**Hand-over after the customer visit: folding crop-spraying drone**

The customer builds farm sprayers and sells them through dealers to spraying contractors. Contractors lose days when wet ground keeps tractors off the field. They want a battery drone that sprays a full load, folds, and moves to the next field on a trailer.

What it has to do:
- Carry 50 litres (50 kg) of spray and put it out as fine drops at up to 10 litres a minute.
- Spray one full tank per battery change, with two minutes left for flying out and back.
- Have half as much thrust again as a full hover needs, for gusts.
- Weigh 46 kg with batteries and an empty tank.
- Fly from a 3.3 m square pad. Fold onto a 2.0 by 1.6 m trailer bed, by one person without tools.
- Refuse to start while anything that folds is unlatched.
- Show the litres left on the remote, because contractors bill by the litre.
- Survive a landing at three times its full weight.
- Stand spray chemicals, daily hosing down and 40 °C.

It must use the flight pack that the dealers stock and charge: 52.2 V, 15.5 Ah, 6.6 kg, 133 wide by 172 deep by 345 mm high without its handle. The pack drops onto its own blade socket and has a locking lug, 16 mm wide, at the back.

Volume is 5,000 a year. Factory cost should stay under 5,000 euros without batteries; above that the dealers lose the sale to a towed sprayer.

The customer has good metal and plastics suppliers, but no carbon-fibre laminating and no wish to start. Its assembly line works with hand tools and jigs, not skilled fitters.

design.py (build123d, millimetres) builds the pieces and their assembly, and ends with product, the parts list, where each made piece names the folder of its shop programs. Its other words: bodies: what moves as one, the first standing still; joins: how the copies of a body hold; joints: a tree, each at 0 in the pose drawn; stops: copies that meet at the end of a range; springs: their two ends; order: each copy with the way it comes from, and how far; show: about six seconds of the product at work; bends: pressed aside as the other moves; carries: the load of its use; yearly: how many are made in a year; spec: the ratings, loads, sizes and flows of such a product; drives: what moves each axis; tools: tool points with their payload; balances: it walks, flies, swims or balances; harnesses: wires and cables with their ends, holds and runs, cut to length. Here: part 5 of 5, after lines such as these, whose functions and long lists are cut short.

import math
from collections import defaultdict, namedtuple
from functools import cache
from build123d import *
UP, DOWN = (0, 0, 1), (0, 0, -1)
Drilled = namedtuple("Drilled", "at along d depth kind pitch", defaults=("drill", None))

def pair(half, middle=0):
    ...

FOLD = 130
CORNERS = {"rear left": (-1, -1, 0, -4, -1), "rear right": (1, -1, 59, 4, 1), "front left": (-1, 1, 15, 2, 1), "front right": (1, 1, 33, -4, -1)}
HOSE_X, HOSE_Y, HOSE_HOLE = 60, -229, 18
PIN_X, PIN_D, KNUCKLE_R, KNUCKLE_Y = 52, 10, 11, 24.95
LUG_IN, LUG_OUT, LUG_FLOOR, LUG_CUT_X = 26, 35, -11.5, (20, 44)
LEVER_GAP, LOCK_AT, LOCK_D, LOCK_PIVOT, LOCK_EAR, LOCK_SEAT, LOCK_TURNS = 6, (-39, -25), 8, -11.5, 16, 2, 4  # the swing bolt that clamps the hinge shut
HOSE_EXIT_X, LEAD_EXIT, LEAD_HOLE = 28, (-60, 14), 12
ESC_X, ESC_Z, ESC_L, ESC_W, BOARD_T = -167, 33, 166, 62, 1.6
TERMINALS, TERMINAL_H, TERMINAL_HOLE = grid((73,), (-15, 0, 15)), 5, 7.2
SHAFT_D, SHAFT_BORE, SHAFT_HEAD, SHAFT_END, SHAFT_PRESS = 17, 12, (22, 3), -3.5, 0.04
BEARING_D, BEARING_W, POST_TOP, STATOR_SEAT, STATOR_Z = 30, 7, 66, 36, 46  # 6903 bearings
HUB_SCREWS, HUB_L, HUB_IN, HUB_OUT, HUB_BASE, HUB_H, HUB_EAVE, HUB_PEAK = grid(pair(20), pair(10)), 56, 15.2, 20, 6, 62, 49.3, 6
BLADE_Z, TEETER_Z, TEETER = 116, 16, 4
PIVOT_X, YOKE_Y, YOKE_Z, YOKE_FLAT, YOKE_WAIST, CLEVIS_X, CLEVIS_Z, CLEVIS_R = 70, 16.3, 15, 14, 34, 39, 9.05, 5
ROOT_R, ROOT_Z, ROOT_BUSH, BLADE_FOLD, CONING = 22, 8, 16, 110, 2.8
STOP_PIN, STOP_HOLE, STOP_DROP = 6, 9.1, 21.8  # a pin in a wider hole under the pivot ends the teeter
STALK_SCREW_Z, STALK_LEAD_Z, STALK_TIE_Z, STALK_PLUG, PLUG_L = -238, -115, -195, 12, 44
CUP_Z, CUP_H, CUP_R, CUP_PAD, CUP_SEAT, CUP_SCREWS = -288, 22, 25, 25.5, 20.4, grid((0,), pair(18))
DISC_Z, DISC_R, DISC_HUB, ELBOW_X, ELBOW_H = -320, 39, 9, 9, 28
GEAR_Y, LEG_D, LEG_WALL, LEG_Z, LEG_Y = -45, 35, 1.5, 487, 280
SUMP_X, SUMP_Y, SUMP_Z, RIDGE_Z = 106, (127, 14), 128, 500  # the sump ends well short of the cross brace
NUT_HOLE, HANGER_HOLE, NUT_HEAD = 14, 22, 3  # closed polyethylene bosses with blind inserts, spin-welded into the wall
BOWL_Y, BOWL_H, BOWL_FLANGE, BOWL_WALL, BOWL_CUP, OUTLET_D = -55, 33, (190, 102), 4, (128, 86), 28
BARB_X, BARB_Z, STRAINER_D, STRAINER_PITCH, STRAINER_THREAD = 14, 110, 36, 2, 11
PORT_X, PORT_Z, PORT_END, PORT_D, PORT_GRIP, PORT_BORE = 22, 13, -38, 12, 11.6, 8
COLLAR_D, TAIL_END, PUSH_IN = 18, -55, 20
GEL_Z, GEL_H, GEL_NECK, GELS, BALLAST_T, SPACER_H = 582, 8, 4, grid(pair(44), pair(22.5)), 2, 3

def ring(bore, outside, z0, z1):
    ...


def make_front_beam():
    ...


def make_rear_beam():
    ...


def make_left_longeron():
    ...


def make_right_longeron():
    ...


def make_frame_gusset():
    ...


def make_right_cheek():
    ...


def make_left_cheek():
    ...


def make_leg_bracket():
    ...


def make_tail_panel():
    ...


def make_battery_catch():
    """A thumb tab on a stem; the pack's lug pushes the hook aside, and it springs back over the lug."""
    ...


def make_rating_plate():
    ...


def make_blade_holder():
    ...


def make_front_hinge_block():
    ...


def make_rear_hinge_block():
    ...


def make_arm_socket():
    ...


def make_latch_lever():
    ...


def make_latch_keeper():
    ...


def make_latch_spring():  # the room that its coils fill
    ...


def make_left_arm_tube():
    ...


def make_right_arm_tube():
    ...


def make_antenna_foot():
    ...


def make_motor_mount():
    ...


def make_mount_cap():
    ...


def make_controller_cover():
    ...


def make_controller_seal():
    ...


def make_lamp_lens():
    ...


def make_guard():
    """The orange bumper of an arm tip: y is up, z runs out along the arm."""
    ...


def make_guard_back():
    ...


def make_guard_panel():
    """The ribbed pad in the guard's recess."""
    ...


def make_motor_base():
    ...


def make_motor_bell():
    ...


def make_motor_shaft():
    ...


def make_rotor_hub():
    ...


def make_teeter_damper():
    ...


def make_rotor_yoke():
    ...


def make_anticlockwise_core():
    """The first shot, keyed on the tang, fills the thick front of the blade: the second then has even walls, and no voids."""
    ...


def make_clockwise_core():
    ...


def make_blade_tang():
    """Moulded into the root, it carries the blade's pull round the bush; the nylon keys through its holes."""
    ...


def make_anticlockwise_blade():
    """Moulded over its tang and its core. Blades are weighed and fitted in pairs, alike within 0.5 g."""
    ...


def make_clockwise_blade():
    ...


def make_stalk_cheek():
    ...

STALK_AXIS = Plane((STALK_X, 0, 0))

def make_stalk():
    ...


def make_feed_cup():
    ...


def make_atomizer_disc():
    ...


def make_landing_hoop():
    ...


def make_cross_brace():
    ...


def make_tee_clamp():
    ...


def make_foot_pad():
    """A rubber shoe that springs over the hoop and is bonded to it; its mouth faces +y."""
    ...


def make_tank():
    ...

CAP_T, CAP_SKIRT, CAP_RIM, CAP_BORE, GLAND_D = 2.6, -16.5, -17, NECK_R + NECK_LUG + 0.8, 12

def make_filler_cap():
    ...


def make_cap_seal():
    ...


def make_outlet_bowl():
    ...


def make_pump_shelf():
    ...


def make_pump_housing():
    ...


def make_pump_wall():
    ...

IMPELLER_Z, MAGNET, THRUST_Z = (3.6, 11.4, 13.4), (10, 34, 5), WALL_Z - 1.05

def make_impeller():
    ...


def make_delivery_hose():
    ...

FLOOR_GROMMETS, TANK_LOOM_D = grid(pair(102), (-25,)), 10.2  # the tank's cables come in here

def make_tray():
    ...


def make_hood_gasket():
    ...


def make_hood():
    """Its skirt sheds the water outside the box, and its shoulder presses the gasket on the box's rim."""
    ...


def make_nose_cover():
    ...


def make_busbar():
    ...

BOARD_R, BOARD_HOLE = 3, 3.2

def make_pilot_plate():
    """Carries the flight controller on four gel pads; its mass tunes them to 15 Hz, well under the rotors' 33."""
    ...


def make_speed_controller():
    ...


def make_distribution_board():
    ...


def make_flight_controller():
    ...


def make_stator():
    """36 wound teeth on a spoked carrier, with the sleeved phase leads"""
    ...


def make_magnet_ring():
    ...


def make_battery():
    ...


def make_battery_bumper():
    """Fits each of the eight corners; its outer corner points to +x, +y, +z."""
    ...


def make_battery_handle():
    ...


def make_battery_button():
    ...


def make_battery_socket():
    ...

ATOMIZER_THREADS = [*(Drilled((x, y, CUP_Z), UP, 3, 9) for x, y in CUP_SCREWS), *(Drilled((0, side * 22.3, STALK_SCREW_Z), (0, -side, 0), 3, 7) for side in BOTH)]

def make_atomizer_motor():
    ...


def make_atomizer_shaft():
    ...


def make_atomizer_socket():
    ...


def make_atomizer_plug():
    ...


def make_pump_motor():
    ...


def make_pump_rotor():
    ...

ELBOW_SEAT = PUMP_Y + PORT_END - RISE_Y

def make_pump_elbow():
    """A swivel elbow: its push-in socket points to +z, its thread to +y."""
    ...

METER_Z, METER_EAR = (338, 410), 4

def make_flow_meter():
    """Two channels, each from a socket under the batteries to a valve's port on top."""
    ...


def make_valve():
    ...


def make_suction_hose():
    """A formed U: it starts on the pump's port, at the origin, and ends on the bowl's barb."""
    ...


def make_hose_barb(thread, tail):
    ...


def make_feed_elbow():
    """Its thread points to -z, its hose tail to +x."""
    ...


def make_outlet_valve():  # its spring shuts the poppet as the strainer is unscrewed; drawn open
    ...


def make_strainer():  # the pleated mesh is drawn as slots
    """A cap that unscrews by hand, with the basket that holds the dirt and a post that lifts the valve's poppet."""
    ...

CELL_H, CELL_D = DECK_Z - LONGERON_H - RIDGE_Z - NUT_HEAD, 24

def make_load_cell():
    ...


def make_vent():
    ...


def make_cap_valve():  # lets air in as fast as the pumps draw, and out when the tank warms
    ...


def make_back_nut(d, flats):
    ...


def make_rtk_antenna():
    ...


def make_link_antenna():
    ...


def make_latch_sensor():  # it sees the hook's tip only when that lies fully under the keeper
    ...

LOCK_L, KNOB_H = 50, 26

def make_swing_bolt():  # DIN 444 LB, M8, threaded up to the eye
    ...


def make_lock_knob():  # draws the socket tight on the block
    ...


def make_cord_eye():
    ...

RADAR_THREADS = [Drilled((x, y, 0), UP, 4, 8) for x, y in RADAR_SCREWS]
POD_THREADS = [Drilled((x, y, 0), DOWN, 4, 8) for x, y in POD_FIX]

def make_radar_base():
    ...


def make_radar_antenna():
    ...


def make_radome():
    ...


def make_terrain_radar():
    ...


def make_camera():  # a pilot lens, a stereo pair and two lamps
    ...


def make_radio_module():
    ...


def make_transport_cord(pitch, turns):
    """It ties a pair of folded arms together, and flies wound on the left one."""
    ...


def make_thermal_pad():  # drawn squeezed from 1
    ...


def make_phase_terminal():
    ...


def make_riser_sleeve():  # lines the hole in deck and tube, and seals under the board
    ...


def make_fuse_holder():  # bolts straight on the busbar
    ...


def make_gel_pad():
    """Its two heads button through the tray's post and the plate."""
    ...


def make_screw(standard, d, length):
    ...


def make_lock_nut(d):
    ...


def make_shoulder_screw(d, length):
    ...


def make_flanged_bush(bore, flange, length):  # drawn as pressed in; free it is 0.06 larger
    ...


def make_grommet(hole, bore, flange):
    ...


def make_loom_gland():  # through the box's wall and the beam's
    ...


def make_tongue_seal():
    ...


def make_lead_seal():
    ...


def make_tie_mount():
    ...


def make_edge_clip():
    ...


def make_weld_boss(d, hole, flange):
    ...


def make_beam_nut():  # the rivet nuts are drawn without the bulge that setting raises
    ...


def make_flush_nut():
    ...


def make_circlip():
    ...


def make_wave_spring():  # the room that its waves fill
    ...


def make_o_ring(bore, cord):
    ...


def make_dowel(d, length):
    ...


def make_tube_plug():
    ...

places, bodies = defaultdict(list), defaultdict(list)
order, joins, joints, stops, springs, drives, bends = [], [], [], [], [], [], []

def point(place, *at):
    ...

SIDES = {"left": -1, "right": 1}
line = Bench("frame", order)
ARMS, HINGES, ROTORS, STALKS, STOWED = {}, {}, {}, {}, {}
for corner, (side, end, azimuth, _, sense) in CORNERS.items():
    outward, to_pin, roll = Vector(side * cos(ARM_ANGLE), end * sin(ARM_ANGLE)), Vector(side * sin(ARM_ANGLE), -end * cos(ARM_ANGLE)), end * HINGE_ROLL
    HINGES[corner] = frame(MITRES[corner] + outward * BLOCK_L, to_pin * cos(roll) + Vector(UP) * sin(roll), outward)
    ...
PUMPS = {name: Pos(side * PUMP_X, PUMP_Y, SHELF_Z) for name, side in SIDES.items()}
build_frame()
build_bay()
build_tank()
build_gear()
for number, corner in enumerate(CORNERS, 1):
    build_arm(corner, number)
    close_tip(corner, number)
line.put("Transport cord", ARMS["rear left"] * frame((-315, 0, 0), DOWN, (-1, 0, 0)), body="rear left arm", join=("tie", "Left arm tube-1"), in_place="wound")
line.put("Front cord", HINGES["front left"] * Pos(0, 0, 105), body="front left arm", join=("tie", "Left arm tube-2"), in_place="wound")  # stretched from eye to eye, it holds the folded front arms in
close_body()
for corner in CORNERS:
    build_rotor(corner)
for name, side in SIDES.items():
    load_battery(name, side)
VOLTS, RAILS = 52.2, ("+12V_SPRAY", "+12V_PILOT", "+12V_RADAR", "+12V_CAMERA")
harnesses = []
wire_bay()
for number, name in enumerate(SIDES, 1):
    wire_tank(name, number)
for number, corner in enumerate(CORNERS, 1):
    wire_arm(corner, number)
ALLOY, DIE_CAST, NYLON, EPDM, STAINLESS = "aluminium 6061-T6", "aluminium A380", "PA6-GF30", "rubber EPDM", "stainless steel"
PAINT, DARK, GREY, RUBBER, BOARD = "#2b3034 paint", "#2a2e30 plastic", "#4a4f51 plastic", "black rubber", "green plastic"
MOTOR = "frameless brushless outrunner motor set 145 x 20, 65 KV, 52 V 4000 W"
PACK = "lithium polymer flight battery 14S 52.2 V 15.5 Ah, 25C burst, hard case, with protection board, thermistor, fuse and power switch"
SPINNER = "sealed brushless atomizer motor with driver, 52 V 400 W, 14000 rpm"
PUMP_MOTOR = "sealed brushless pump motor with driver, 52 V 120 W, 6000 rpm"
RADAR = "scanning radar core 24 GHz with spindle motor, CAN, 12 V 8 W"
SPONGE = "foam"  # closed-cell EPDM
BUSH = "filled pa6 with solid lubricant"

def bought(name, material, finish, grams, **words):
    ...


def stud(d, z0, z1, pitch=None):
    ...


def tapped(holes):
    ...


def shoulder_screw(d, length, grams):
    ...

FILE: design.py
MADE = {
    "Rear beam": (ALLOY, PAINT),
    "Front beam": (ALLOY, PAINT),
    "Left longeron": (ALLOY, PAINT),
    "Right longeron": (ALLOY, PAINT),
    "Frame gusset": (ALLOY, PAINT),
    "Rear hinge block": (ALLOY, PAINT),
    "Front hinge block": (ALLOY, PAINT),
    "Left cheek": (DIE_CAST, PAINT),
    "Right cheek": (DIE_CAST, PAINT),
    "Leg bracket": (DIE_CAST, PAINT),
    "Tail panel": (NYLON, DARK),
    "Battery catch": (NYLON, GREY),
    "Rating plate": ("aluminium 5052-H32", "#8d9a97 paint"),
    "Blade holder": (NYLON, "#46525e plastic"),
    "Antenna foot": (EPDM, RUBBER),
    "Arm socket": (ALLOY, PAINT),
    "Latch lever": ("stainless steel 420", "blackened steel"),
    "Latch keeper": ("stainless steel 420", "blackened steel"),
    "Latch spring": ("stainless steel 304", STAINLESS),
    "Left arm tube": (ALLOY, PAINT),
    "Right arm tube": (ALLOY, PAINT),
    "Motor mount": (DIE_CAST, PAINT),
    "Mount cap": (DIE_CAST, PAINT),
    "Controller cover": (DIE_CAST, PAINT),
    "Controller seal": (EPDM, RUBBER),
    "Lamp lens": ("PC", "clear"),
    "Guard": ("ASA", "#d4602c plastic"),
    "Guard back": ("ASA", DARK),
    "Guard panel": ("ASA", "#6f5551 plastic"),
    "Motor base": (DIE_CAST, PAINT),
    "Motor bell": (DIE_CAST, PAINT),
    "Motor shaft": ("stainless steel 303", STAINLESS),
    "Rotor hub": (ALLOY, PAINT),
    "Teeter damper": (EPDM, RUBBER),
    "Rotor yoke": ("aluminium 7075-T6", PAINT),
    "Blade tang": ("aluminium 7075-T6", "aluminium"),
    "Clockwise core": (NYLON, "#232428 plastic"),
    "Anticlockwise core": (NYLON, "#232428 plastic"),
    "Clockwise blade": (NYLON, "#232428 plastic"),
    "Anticlockwise blade": (NYLON, "#232428 plastic"),
    "Stalk cheek": (NYLON, DARK),
    "Stalk": (NYLON, DARK),
    "Feed cup": ("PP-GF30", DARK),
    "Atomizer disc": ("PBT-GF30", DARK),
    "Landing hoop": (ALLOY, PAINT),
    "Cross brace": (ALLOY, PAINT),
    "Tee clamp": (DIE_CAST, PAINT),
    "Foot pad": (EPDM, RUBBER),
    "Tank": ("HDPE", "#7f7048 plastic"),
    "Filler cap": ("PP", "#3d3b35 plastic"),
    "Cap seal": (SPONGE, RUBBER),
    "Outlet bowl": ("HDPE", "#3d3b35 plastic"),
    "Pump shelf": (ALLOY, PAINT),
    "Pump housing": ("PP-GF30", DARK),
    "Pump wall": ("PPS-GF40", DARK),
    "Impeller": ("PPS-GF40", DARK),
    "Delivery hose": ("TPU", "#a8904f plastic"),
    "Tray": ("PP V0", DARK),
    "Hood": ("PP V0", DARK),
    "Hood gasket": (SPONGE, RUBBER),
    "Nose cover": ("ASA", DARK),
    "Radome": ("ASA", "#5b6063 plastic"),
    "Busbar": ("copper", "tin"),
    "Pilot plate": ("stainless steel 304", STAINLESS),
    "Speed controller": ("FR4", BOARD),
    "Distribution board": ("FR4", BOARD),
    "Flight controller": ("FR4", BOARD),
}
BOUGHT = {
    "Stator": bought(MOTOR, "electrical steel", "copper", 950),
    "Magnet ring": bought(MOTOR, "steel", "zinc steel", 330),
    "Bearing outer ring": {"bought": "BEARING 6903"},
    "Bearing inner ring": {"bought": "BEARING 6903"},
    "Circlip": bought("shaft circlip DIN 471 17 x 1, groove 16.2 x 1.1", "spring steel", "blackened steel", 0.8, flexible=True),
    "Wave spring": bought("wave spring washer 17.3 x 21, 2.6 free, 60 N at 1.5, stainless", STAINLESS, STAINLESS, 0.5),
    "Battery": bought(PACK, "plastic", "#c4c3b0 plastic", 6300),
    "Battery handle": bought(PACK, "plastic", GREY, 55),
    "Battery button": bought(PACK, "plastic", GREY, 5),
    "Battery bumper": bought(PACK, "plastic", GREY, 30),
    "Battery socket": bought("twin blade battery socket 60 V 2 x 150 A, 400 A for 5 s, potted, with precharge, data contacts and insulated tongues", "plastic", DARK, 340),
    "Atomizer motor": bought(SPINNER, "aluminium", PAINT, 230, threads=tapped(ATOMIZER_THREADS)),
    "Atomizer shaft": bought(SPINNER, STAINLESS, STAINLESS, 30, threads=stud(5, DISC_Z + 0.5, DISC_Z - 7)),
    "Atomizer socket": bought("panel socket M12 power, T-coded, 4 poles, 63 V 12 A, IP67, with flying leads", "brass", DARK, 9, threads=stud(STALK_PLUG, 0, -6, 1) + stud(STALK_PLUG, 3, 12, 1)),
    "Atomizer plug": bought("moulded plug M12 power, T-coded, 4 poles, 63 V 12 A, IP67", "plastic", DARK, 12, threads=tapped([Drilled((0, 0, 4), UP, STALK_PLUG, 8, "tap", 1)])),
    "Pump motor": bought(PUMP_MOTOR, "aluminium", "#77704f paint", 320),
    "Pump rotor": bought(PUMP_MOTOR, STAINLESS, STAINLESS, 24),
    "Coupling magnet": bought("ring magnet 34 x 10 x 5, six poles on its face, neodymium, sealed in a stainless can", "neodymium", "zinc steel", 30),
    "Pump axle": bought("dowel pin 4 x 18, stainless A4", "stainless steel 316", STAINLESS, 1.8),
    "Pump seal": {"bought": "ORING 57.5x2", "material": "rubber FKM"},
    "Pump elbow": bought("push-in swivel elbow M12x1.5 with sealing ring, for 12 mm tube", "PP", DARK, 14, threads=[{"male": True, "d": PORT_D, "pitch": 1.5, "from": [0, ELBOW_SEAT, 0], "to": [0, ELBOW_SEAT + 7, 0]}]),
    "Suction hose": bought("formed silicone hose bend 180 degrees, for 12 mm tails", "silicone", "#8f4a35 plastic", 44),
    "Hose barb": bought("bulkhead hose barb fitting M12x1, hose 12 mm, straight, PVDF, with sealing ring", "plastic", DARK, 5, threads=stud(GLAND_D, 0, -12, 1)),
    "Pump barb": bought("hose barb fitting M12x1.5, hose 12 mm, straight, PVDF, with sealing ring", "plastic", DARK, 4, threads=stud(PORT_D, 0, -7, 1.5)),
    "Feed elbow": bought("bulkhead elbow fitting M10x1 with a tail for hose 10 x 7, PVDF", "plastic", DARK, 7, threads=stud(10, 0, -13, 1)),
    "Flow meter": bought("two-channel electromagnetic flow meter 0.5 to 12 L/min, 12 V", "PP", "#3d3b35 plastic", 260, threads=tapped([Drilled((x, HOSE_Y, METER_Z[1]), DOWN, 12, 10, "tap", 1.5) for x in pair(HOSE_X)])),
    "Valve": bought("in-line solenoid valve 2/2, shut at rest, outlet for hose 10 x 7, 12 V 4 W", "PP", DARK, 80, threads=stud(12, 0, -8, 1.5)),
    "Outlet valve": bought("self-closing tank outlet valve 28, HDPE body for spin welding", "HDPE", DARK, 9),
    "Strainer": bought("screw-in strainer M36x2 with hand grip, O-ring and pleated 50 mesh basket", "PP", DARK, 24, threads=stud(STRAINER_D, 0, STRAINER_THREAD, STRAINER_PITCH)),
    "Load cell": bought("stainless tension and compression load cell 100 kg, safe side load 100 kg, M10 stud and M8 thread, 350 ohm bridge", STAINLESS, STAINLESS, 75, threads=stud(10, 0, -14) + tapped([Drilled((0, 0, CELL_H), DOWN, 8, 14)])),
    "Vent": bought("screw-in membrane breather M12x1", "PP", DARK, 3, threads=stud(GLAND_D, 0, -11, 1)),
    "Cap valve": bought("screw-in tank breather M12x1 with two-way FKM umbrella, in from 5 mbar and 8 L/min at 15, out from 25", "PP", DARK, 3, threads=stud(GLAND_D, 0, -11, 1)),
    "Back nut": bought("gland back nut M12x1, stainless", "stainless steel 316", STAINLESS, 8, threads=tapped([Drilled((0, 0, 0), DOWN, GLAND_D, 7, "tap", 1)])),
    "Weld boss": bought("closed HDPE spin-weld boss, flange 24, with a blind stainless insert M6", "HDPE", DARK, 6, threads=tapped([Drilled((0, 0, NUT_HEAD), DOWN, 6, 15)])),
    "Hanger boss": bought("closed HDPE spin-weld boss, flange 40, with a blind flanged stainless insert M10", "HDPE", DARK, 18, threads=tapped([Drilled((0, 0, NUT_HEAD), DOWN, 10, 15)])),
    "Beam nut": bought("blind rivet nut M5, flat head, sheet 0.5-3, stainless", "stainless steel 316", STAINLESS, 2, threads=tapped([Drilled((0, 0, 1), DOWN, 5, 9)])),
    "RTK antenna": bought("helical RTK antenna 23 x 87, M8 stud, with coax lead", "plastic", GREY, 40, threads=stud(8, 0, -23)),
    "Link antenna": bought("stub antenna 2.4 GHz, M5 stud, with coax lead", "plastic", DARK, 7, threads=stud(5, 0, -9)),
    "Latch sensor": bought("inductive proximity sensor 12 V NPN, range 1.5 mm on all metals, with leads", "plastic", DARK, 6),
    "Radar base": bought(RADAR, "aluminium", PAINT, 170, threads=tapped(RADAR_THREADS)),
    "Radar antenna": bought(RADAR, "aluminium", "aluminium", 70),
    "Terrain radar": bought("terrain radar 24 GHz, CAN, 12 V 2 W", "plastic", GREY, 95, threads=tapped(POD_THREADS)),
    "Camera": bought("pilot and stereo camera unit with two lamps and video link, 12 V 8 W", "plastic", DARK, 160, threads=tapped(POD_THREADS)),
    "Radio module": bought("dual-antenna RTK receiver and 2.4 GHz link module, CAN, 12 V 4 W", "aluminium", "aluminium", 70),
    "Thermal pad": bought("insulating thermal gap pad 20 x 54 x 1, 12 W/mK, one side adhesive", "silicone", GREY, 3.5),
    "Phase terminal": bought("solder-in power terminal M5, 180 A, tinned brass", "brass", "tin", 3.6, threads=tapped([Drilled((0, 0, TERMINAL_H), DOWN, 5, TERMINAL_H + BOARD_T + 1)])),
    "Riser sleeve": bought("rubber sleeve grommet for a 30 mm hole, 30 x 26, flange 36 x 4", "rubber", RUBBER, 4, flexible=True),
    "Fuse holder": bought("bolt-on fuse holder with lead and a 10 A 80 V fuse, 2.5 kA breaking capacity", "plastic", DARK, 12),
    "Gel pad": bought("silicone gel vibration pad 10 x 8, 0.3 N/mm, with a push-through head at each end", "silicone", GREY, 0.7),
    "Hinge pin": shoulder_screw(PIN_D, 2 * LUG_OUT, 57),
    "Blade bolt": shoulder_screw(PIN_D, 2 * YOKE_Z, 33),
    "Teeter pin": shoulder_screw(8, 2 * HUB_OUT, 23),
    "Swing bolt": bought("swing bolt DIN 444 LB M8 x 50, stainless", STAINLESS, STAINLESS, 28, threads=stud(LOCK_D, 12, LOCK_L)),
    "Lock knob": bought("star knob nut 30 with through brass bush M8 and nylon locking ring", "PA6", DARK, 16, threads=tapped([Drilled((0, 0, 0), UP, LOCK_D, KNOB_H)])),
    "Cord eye": bought("eye screw M5 x 4, stainless", STAINLESS, STAINLESS, 7, threads=stud(5, 0, -4)),
    "Hinge bush": bought("flanged plain bush 10 x 12 x 17, flange 18, bronze with PTFE lining", "bronze", "bronze", 6),
    "Teeter bush": bought("flanged plain bush 8 x 10 x 10, flange 15, plastic", BUSH, DARK, 0.6),
    "Blade bush": bought("sintered bronze bush ISO 2795 10 x 16 x 16", "bronze", "bronze", 13),
    "Blade washer": bought("nylon friction washer 10.3 x 30 x 1", "PA6", "white plastic", 0.7),
    "Stalk washer": bought("fibre friction washer 6.4 x 42 x 1", "phenolic laminate", DARK, 1.8),
    "Socket pin": bought("spring pin ISO 8752 5 x 8, stainless", STAINLESS, STAINLESS, 0.8),
    "Lever pin": {"bought": "ISO2338 5x16", "finish": STAINLESS},
    "Lock pin": {"bought": "ISO2338 8x24", "finish": STAINLESS},
    "Teeter stop": {"bought": "ISO2338 6x40", "finish": STAINLESS},
    "Loom gland": bought("slit multi-cable sealing grommet for a 30 mm hole, 1 x 14 and 3 x 1.8, IP66", "rubber", RUBBER, 10, flexible=True),
    "Blanking pin": bought("blanking pin 2 x 14 for sealing grommets", "PA6", "white plastic", 0.05),
    "Tongue seal": bought("sealing grommet for a 25 mm hole and a 20 x 3 busbar", "rubber", RUBBER, 5, flexible=True),
    "Lead seal": bought("sealing grommet for an 8 mm hole and a 4 mm cable", "rubber", RUBBER, 0.6, flexible=True),
    "Floor grommet": bought("gel-lined sealing grommet for an 18 mm hole and a 10 mm bundle, 2 mm panel", "rubber", RUBBER, 2, flexible=True),
    "Board spacer": bought("nylon spacer 3.2 x 6 x 3", "PA6", "white plastic", 0.1),
    "Hose grommet": bought("rubber grommet for an 18 mm hole, 18 x 12, 2 mm panel", "rubber", RUBBER, 1.6, flexible=True),
    "Lead grommet": bought("rubber grommet for a 12 mm hole, 12 x 8, 2 mm panel", "rubber", RUBBER, 0.7, flexible=True),
    "Tie mount": bought("screw-on cable tie mount for M6", "PA6", DARK, 0.9),
    "Edge clip": bought("push-on edge clip with cable tie mount, for 1 to 3 mm panels", "PA6", DARK, 1.1),
    "Flush nut": bought("blind rivet nut M4, countersunk head, sheet 1.5-3.5, stainless", "stainless steel 316", STAINLESS, 1.3, threads=tapped([Drilled((0, 0, 0), DOWN, 4, 9)])),
    "Bolt shim": bought("shim washer DIN 988 10 x 16 x 1", STAINLESS, STAINLESS, 1),
    "Nut washer": {"bought": "ISO7089 M8", "material": "stainless steel 304", "finish": STAINLESS},
    "Catch washer": bought("wide washer ISO 7093 M4, 4.3 x 12 x 1, stainless", STAINLESS, STAINLESS, 0.8),
    "Spring washer": bought("conical spring washer DIN 6796 M6, 6.4 x 14 x 1.5, stainless", STAINLESS, STAINLESS, 1.4),
    "Hose clamp": bought("stepless ear hose clamp 19.8, 7 wide, stainless", "stainless steel 316", STAINLESS, 3, flexible=True),
    "Thrust washer": bought("alumina thrust washer 4 x 10 x 1", "ceramic", "white plastic", 0.3),
    "Elbow nut": bought("gland back nut M10x1, stainless", "stainless steel 316", STAINLESS, 4, threads=tapped([Drilled((0, 0, 0), DOWN, 10, 7, "tap", 1)])),
    "Transport cord": bought("elastic cord 6 mm", "rubber", RUBBER, 10, flexible=True),
    "Front cord": bought("elastic cord 6 mm, 530 long", "rubber", RUBBER, 18, flexible=True),
    "Tube plug": bought("ribbed plug for rectangular tube 50 x 20 x 3", "LDPE", DARK, 5),
}
STANDARDS = {"Cap screw": "ISO4762", "Button screw": "ISO7380", "Tapping screw": "TAPPING", "Lock nut": "ISO10511"}
FASTENERS = {piece: {"bought": piece.replace(kind, standard) + (" precoated with thread locker" if " screw M" in piece else ""), "material": "stainless steel 304", "finish": STAINLESS} for piece in places for kind, standard in STANDARDS.items() if piece.startswith(kind)}


def copies(piece, shape):
    return [place * shape for place in places[piece]]


if __name__ == "__main__":
    assembly = Compound(children=[
        *copies("Rear beam", make_rear_beam()),  # Rear beam
        *copies("Front beam", make_front_beam()),  # Front beam
        *copies("Left longeron", make_left_longeron()),  # Left longeron
        *copies("Right longeron", make_right_longeron()),  # Right longeron
        *copies("Frame gusset", make_frame_gusset()),  # Frame gusset
        *copies("Rear hinge block", make_rear_hinge_block()),  # Rear hinge block
        *copies("Front hinge block", make_front_hinge_block()),  # Front hinge block
        *copies("Left cheek", make_left_cheek()),  # Left cheek
        *copies("Right cheek", make_right_cheek()),  # Right cheek
        *copies("Leg bracket", make_leg_bracket()),  # Leg bracket
        *copies("Tail panel", make_tail_panel()),  # Tail panel
        *copies("Battery catch", make_battery_catch()),  # Battery catch
        *copies("Rating plate", make_rating_plate()),  # Rating plate
        *copies("Blade holder", make_blade_holder()),  # Blade holder
        *copies("Antenna foot", make_antenna_foot()),  # Antenna foot
        *copies("Arm socket", make_arm_socket()),  # Arm socket
        *copies("Latch lever", make_latch_lever()),  # Latch lever
        *copies("Latch keeper", make_latch_keeper()),  # Latch keeper
        *copies("Latch spring", make_latch_spring()),  # Latch spring
        *copies("Left arm tube", make_left_arm_tube()),  # Left arm tube
        *copies("Right arm tube", make_right_arm_tube()),  # Right arm tube
        *copies("Motor mount", make_motor_mount()),  # Motor mount
        *copies("Mount cap", make_mount_cap()),  # Mount cap
        *copies("Controller cover", make_controller_cover()),  # Controller cover
        *copies("Controller seal", make_controller_seal()),  # Controller seal
        *copies("Lamp lens", make_lamp_lens()),  # Lamp lens
        *copies("Guard", make_guard()),  # Guard
        *copies("Guard back", make_guard_back()),  # Guard back
        *copies("Guard panel", make_guard_panel()),  # Guard panel
        *copies("Motor base", make_motor_base()),  # Motor base
        *copies("Motor bell", make_motor_bell()),  # Motor bell
        *copies("Motor shaft", make_motor_shaft()),  # Motor shaft
        *copies("Rotor hub", make_rotor_hub()),  # Rotor hub
        *copies("Teeter damper", make_teeter_damper()),  # Teeter damper
        *copies("Rotor yoke", make_rotor_yoke()),  # Rotor yoke
        *copies("Blade tang", make_blade_tang()),  # Blade tang
        *copies("Clockwise core", make_clockwise_core()),  # Clockwise core
        *copies("Anticlockwise core", make_anticlockwise_core()),  # Anticlockwise core
        *copies("Clockwise blade", make_clockwise_blade()),  # Clockwise blade
        *copies("Anticlockwise blade", make_anticlockwise_blade()),  # Anticlockwise blade
        *copies("Stalk cheek", make_stalk_cheek()),  # Stalk cheek
        *copies("Stalk", make_stalk()),  # Stalk
        *copies("Feed cup", make_feed_cup()),  # Feed cup
        *copies("Atomizer disc", make_atomizer_disc()),  # Atomizer disc
        *copies("Landing hoop", make_landing_hoop()),  # Landing hoop
        *copies("Cross brace", make_cross_brace()),  # Cross brace
        *copies("Tee clamp", make_tee_clamp()),  # Tee clamp
        *copies("Foot pad", make_foot_pad()),  # Foot pad
        *copies("Tank", make_tank()),  # Tank
        *copies("Filler cap", make_filler_cap()),  # Filler cap
        *copies("Cap seal", make_cap_seal()),  # Cap seal
        *copies("Outlet bowl", make_outlet_bowl()),  # Outlet bowl
        *copies("Pump shelf", make_pump_shelf()),  # Pump shelf
        *copies("Pump housing", make_pump_housing()),  # Pump housing
        *copies("Pump wall", make_pump_wall()),  # Pump wall
        *copies("Impeller", make_impeller()),  # Impeller
        *copies("Delivery hose", make_delivery_hose()),  # Delivery hose
        *copies("Tray", make_tray()),  # Tray
        *copies("Hood", make_hood()),  # Hood
        *copies("Hood gasket", make_hood_gasket()),  # Hood gasket
        *copies("Nose cover", make_nose_cover()),  # Nose cover
        *copies("Radome", make_radome()),  # Radome
        *copies("Busbar", make_busbar()),  # Busbar
        *copies("Pilot plate", make_pilot_plate()),  # Pilot plate
        *copies("Speed controller", make_speed_controller()),  # Speed controller
        *copies("Distribution board", make_distribution_board()),  # Distribution board
        *copies("Flight controller", make_flight_controller()),  # Flight controller
        *copies("Stator", make_stator()),  # Stator
        *copies("Magnet ring", make_magnet_ring()),  # Magnet ring
        *copies("Bearing outer ring", ring(21.3, BEARING_D, 0, BEARING_W)),  # Bearing outer ring
        *copies("Bearing inner ring", ring(SHAFT_D, 21.2, 0, BEARING_W)),  # Bearing inner ring
        *copies("Circlip", make_circlip()),  # Circlip
        *copies("Wave spring", make_wave_spring()),  # Wave spring
        *copies("Battery", make_battery()),  # Battery
        *copies("Battery handle", make_battery_handle()),  # Battery handle
        *copies("Battery button", make_battery_button()),  # Battery button
        *copies("Battery bumper", make_battery_bumper()),  # Battery bumper
        *copies("Battery socket", make_battery_socket()),  # Battery socket
        *copies("Atomizer motor", make_atomizer_motor()),  # Atomizer motor
        *copies("Atomizer shaft", make_atomizer_shaft()),  # Atomizer shaft
        *copies("Atomizer socket", make_atomizer_socket()),  # Atomizer socket
        *copies("Atomizer plug", make_atomizer_plug()),  # Atomizer plug
        *copies("Pump motor", make_pump_motor()),  # Pump motor
        *copies("Pump rotor", make_pump_rotor()),  # Pump rotor
        *copies("Coupling magnet", ring(*MAGNET[:2], 0, MAGNET[2])),  # Coupling magnet
        *copies("Pump axle", make_dowel(4, 18)),  # Pump axle
        *copies("Pump seal", make_o_ring(57.5, 2)),  # Pump seal
        *copies("Pump elbow", make_pump_elbow()),  # Pump elbow
        *copies("Suction hose", make_suction_hose()),  # Suction hose
        *copies("Hose barb", make_hose_barb(12, 24)),  # Hose barb
        *copies("Pump barb", make_hose_barb(7, PORT_END - TAIL_END)),  # Pump barb
        *copies("Feed elbow", make_feed_elbow()),  # Feed elbow
        *copies("Flow meter", make_flow_meter()),  # Flow meter
        *copies("Valve", make_valve()),  # Valve
        *copies("Outlet valve", make_outlet_valve()),  # Outlet valve
        *copies("Strainer", make_strainer()),  # Strainer
        *copies("Load cell", make_load_cell()),  # Load cell
        *copies("Vent", make_vent()),  # Vent
        *copies("Cap valve", make_cap_valve()),  # Cap valve
        *copies("Back nut", make_back_nut(GLAND_D, 17)),  # Back nut
        *copies("Weld boss", make_weld_boss(6, NUT_HOLE, 24)),  # Weld boss
        *copies("Hanger boss", make_weld_boss(10, HANGER_HOLE, 40)),  # Hanger boss
        *copies("Beam nut", make_beam_nut()),  # Beam nut
        *copies("RTK antenna", make_rtk_antenna()),  # RTK antenna
        *copies("Link antenna", make_link_antenna()),  # Link antenna
        *copies("Latch sensor", make_latch_sensor()),  # Latch sensor
        *copies("Radar base", make_radar_base()),  # Radar base
        *copies("Radar antenna", make_radar_antenna()),  # Radar antenna
        *copies("Terrain radar", make_terrain_radar()),  # Terrain radar
        *copies("Camera", make_camera()),  # Camera
        *copies("Radio module", make_radio_module()),  # Radio module
        *copies("Thermal pad", make_thermal_pad()),  # Thermal pad
        *copies("Phase terminal", make_phase_terminal()),  # Phase terminal
        *copies("Riser sleeve", make_riser_sleeve()),  # Riser sleeve
        *copies("Fuse holder", make_fuse_holder()),  # Fuse holder
        *copies("Gel pad", make_gel_pad()),  # Gel pad
        *copies("Hinge pin", make_shoulder_screw(PIN_D, 2 * LUG_OUT)),  # Hinge pin
        *copies("Blade bolt", make_shoulder_screw(PIN_D, 2 * YOKE_Z)),  # Blade bolt
        *copies("Teeter pin", make_shoulder_screw(8, 2 * HUB_OUT)),  # Teeter pin
        *copies("Swing bolt", make_swing_bolt()),  # Swing bolt
        *copies("Lock knob", make_lock_knob()),  # Lock knob
        *copies("Cord eye", make_cord_eye()),  # Cord eye
        *copies("Hinge bush", make_flanged_bush(PIN_D, 18, 17)),  # Hinge bush
        *copies("Teeter bush", make_flanged_bush(8, 15, 10)),  # Teeter bush
        *copies("Blade bush", ring(PIN_D + 0.04, ROOT_BUSH + 0.04, *pair(ROOT_Z - 0.1))),  # Blade bush
        *copies("Blade washer", ring(10.3, 30, 0, 1)),  # Blade washer
        *copies("Stalk washer", ring(6.4, 42, 0, 1)),  # Stalk washer
        *copies("Socket pin", make_dowel(5, 8)),  # Socket pin
        *copies("Lever pin", make_dowel(5, 16)),  # Lever pin
        *copies("Lock pin", make_dowel(LOCK_D, 24)),  # Lock pin
        *copies("Teeter stop", make_dowel(STOP_PIN, 2 * HUB_OUT)),  # Teeter stop
        *copies("Loom gland", make_loom_gland()),  # Loom gland
        *copies("Blanking pin", make_dowel(2, 14)),  # Blanking pin
        *copies("Tongue seal", make_tongue_seal()),  # Tongue seal
        *copies("Lead seal", make_lead_seal()),  # Lead seal
        *copies("Floor grommet", make_grommet(HOSE_HOLE + 1.2, TANK_LOOM_D, 23)),  # Floor grommet
        *copies("Board spacer", ring(BOARD_HOLE, 6, 0, SPACER_H)),  # Board spacer
        *copies("Hose grommet", make_grommet(HOSE_HOLE, 12, 23)),  # Hose grommet
        *copies("Lead grommet", make_grommet(LEAD_HOLE, 8, 16)),  # Lead grommet
        *copies("Tie mount", make_tie_mount()),  # Tie mount
        *copies("Edge clip", make_edge_clip()),  # Edge clip
        *copies("Flush nut", make_flush_nut()),  # Flush nut
        *copies("Bolt shim", ring(10.1, 16, 0, 1)),  # Bolt shim
        *copies("Nut washer", ring(8.4, 16, 0, 1.6)),  # Nut washer
        *copies("Catch washer", ring(4.3, 12, 0, 1)),  # Catch washer
        *copies("Spring washer", ring(6.4, 14, 0, 1.5)),  # Spring washer
        *copies("Hose clamp", ring(17.4, 19, 0, 7)),  # Hose clamp
        *copies("Thrust washer", ring(4.1, 10, 0, 1)),  # Thrust washer
        *copies("Elbow nut", make_back_nut(10, 13)),  # Elbow nut
        *copies("Transport cord", make_transport_cord(90, 1.5)),  # Transport cord
        *copies("Front cord", make_transport_cord(9, 3)),  # Front cord
        *copies("Tube plug", make_tube_plug()),  # Tube plug
        *copies("Button screw M3x6", make_screw("ISO7380", 3, 6)),  # Button screw M3x6
        *copies("Button screw M3x8", make_screw("ISO7380", 3, 8)),  # Button screw M3x8
        *copies("Button screw M3x12", make_screw("ISO7380", 3, 12)),  # Button screw M3x12
        *copies("Button screw M3x30", make_screw("ISO7380", 3, 30)),  # Button screw M3x30
        *copies("Button screw M4x6", make_screw("ISO7380", 4, 6)),  # Button screw M4x6
        *copies("Button screw M4x8", make_screw("ISO7380", 4, 8)),  # Button screw M4x8
        *copies("Button screw M4x12", make_screw("ISO7380", 4, 12)),  # Button screw M4x12
        *copies("Button screw M5x30", make_screw("ISO7380", 5, 30)),  # Button screw M5x30
        *copies("Button screw M6x16", make_screw("ISO7380", 6, 16)),  # Button screw M6x16
        *copies("Cap screw M4x10", make_screw("ISO4762", 4, 10)),  # Cap screw M4x10
        *copies("Cap screw M4x12", make_screw("ISO4762", 4, 12)),  # Cap screw M4x12
        *copies("Cap screw M4x16", make_screw("ISO4762", 4, 16)),  # Cap screw M4x16
        *copies("Cap screw M4x40", make_screw("ISO4762", 4, 40)),  # Cap screw M4x40
        *copies("Cap screw M5x8", make_screw("ISO4762", 5, 8)),  # Cap screw M5x8
        *copies("Cap screw M5x16", make_screw("ISO4762", 5, 16)),  # Cap screw M5x16
        *copies("Cap screw M5x50", make_screw("ISO4762", 5, 50)),  # Cap screw M5x50
        *copies("Cap screw M6x10", make_screw("ISO4762", 6, 10)),  # Cap screw M6x10
        *copies("Cap screw M6x12", make_screw("ISO4762", 6, 12)),  # Cap screw M6x12
        *copies("Cap screw M6x40", make_screw("ISO4762", 6, 40)),  # Cap screw M6x40
        *copies("Cap screw M8x16", make_screw("ISO4762", 8, 16)),  # Cap screw M8x16
        *copies("Tapping screw 2.9x6.5", make_screw("TAPPING", 2.9, 6.5)),  # Tapping screw 2.9x6.5
        *copies("Tapping screw 2.9x9.5", make_screw("TAPPING", 2.9, 9.5)),  # Tapping screw 2.9x9.5
        *copies("Tapping screw 4.2x16", make_screw("TAPPING", 4.2, 16)),  # Tapping screw 4.2x16
        *copies("Lock nut M4", make_lock_nut(4)),  # Lock nut M4
        *copies("Lock nut M5", make_lock_nut(5)),  # Lock nut M5
        *copies("Lock nut M6", make_lock_nut(6)),  # Lock nut M6
        *copies("Lock nut M8", make_lock_nut(8)),  # Lock nut M8
    ])

# ---------------------------------------------------------------- product
SPRAYING = {**{f"{corner} rotor": 1080 for corner in CORNERS}, **{f"{corner} atomizer": 2160 for corner in STALKS}, **{f"{name} pump": 1440 for name in PUMPS}, "radar": 720}
PARKED = {joint: SPRAYING.get(joint, 0) + angle for corner in CORNERS for joint, angle in STOWED[corner].items()}

product = {
    "name": "Agricultural spraying drone",
    "yearly": 5000,
    "pieces": {**{piece: {"folder": piece.lower().replace(" ", "_"), "material": material, "finish": finish} for piece, (material, finish) in MADE.items()}, **BOUGHT, **FASTENERS},
    "bodies": bodies,
    "joins": joins,
    "joints": joints,
    "stops": stops,
    "springs": springs,
    "bends": bends,
    "drives": drives,
    "balances": True,
    "tools": [{"on": "Tank-1", "at": [0, GEAR_Y, 340], "payload_kg": 50}],
    "carries": [{"on": ["Tank-1"], "newtons": 490}],
    "harnesses": harnesses,
    "order": order,
    "show": [
        {"move": SPRAYING, "seconds": 3.5, "steady": True},
        {"move": {joint: angle for joint, angle in PARKED.items() if joint in SPRAYING or joint.endswith("knob")}, "seconds": 0.6},
        {"move": PARKED, "seconds": 0.6},
        *({"move": {f"{end} {side} arm": FOLD for side in SIDES}, "seconds": 0.9} for end in ("front", "rear")),
    ],
    "spec": {
        "grams": 46000,
        "volts": VOLTS,
        "loads": [{"on": "Rotor hub-1", "newtons": 465, "way": list(UP), "at": point(ROTORS["rear left"], 0, 0, BLADE_Z + TEETER_Z)}],
        "flows": [{"of": "water", "bar": 1, "in": [7, GEAR_Y + BOWL_Y, SUMP_Z + 2], "out": point(place * STALK_AXIS.location, -12, 0, CUP_Z - CUP_H / 2), "bore": 5} for place in STALKS.values()],
    },
}
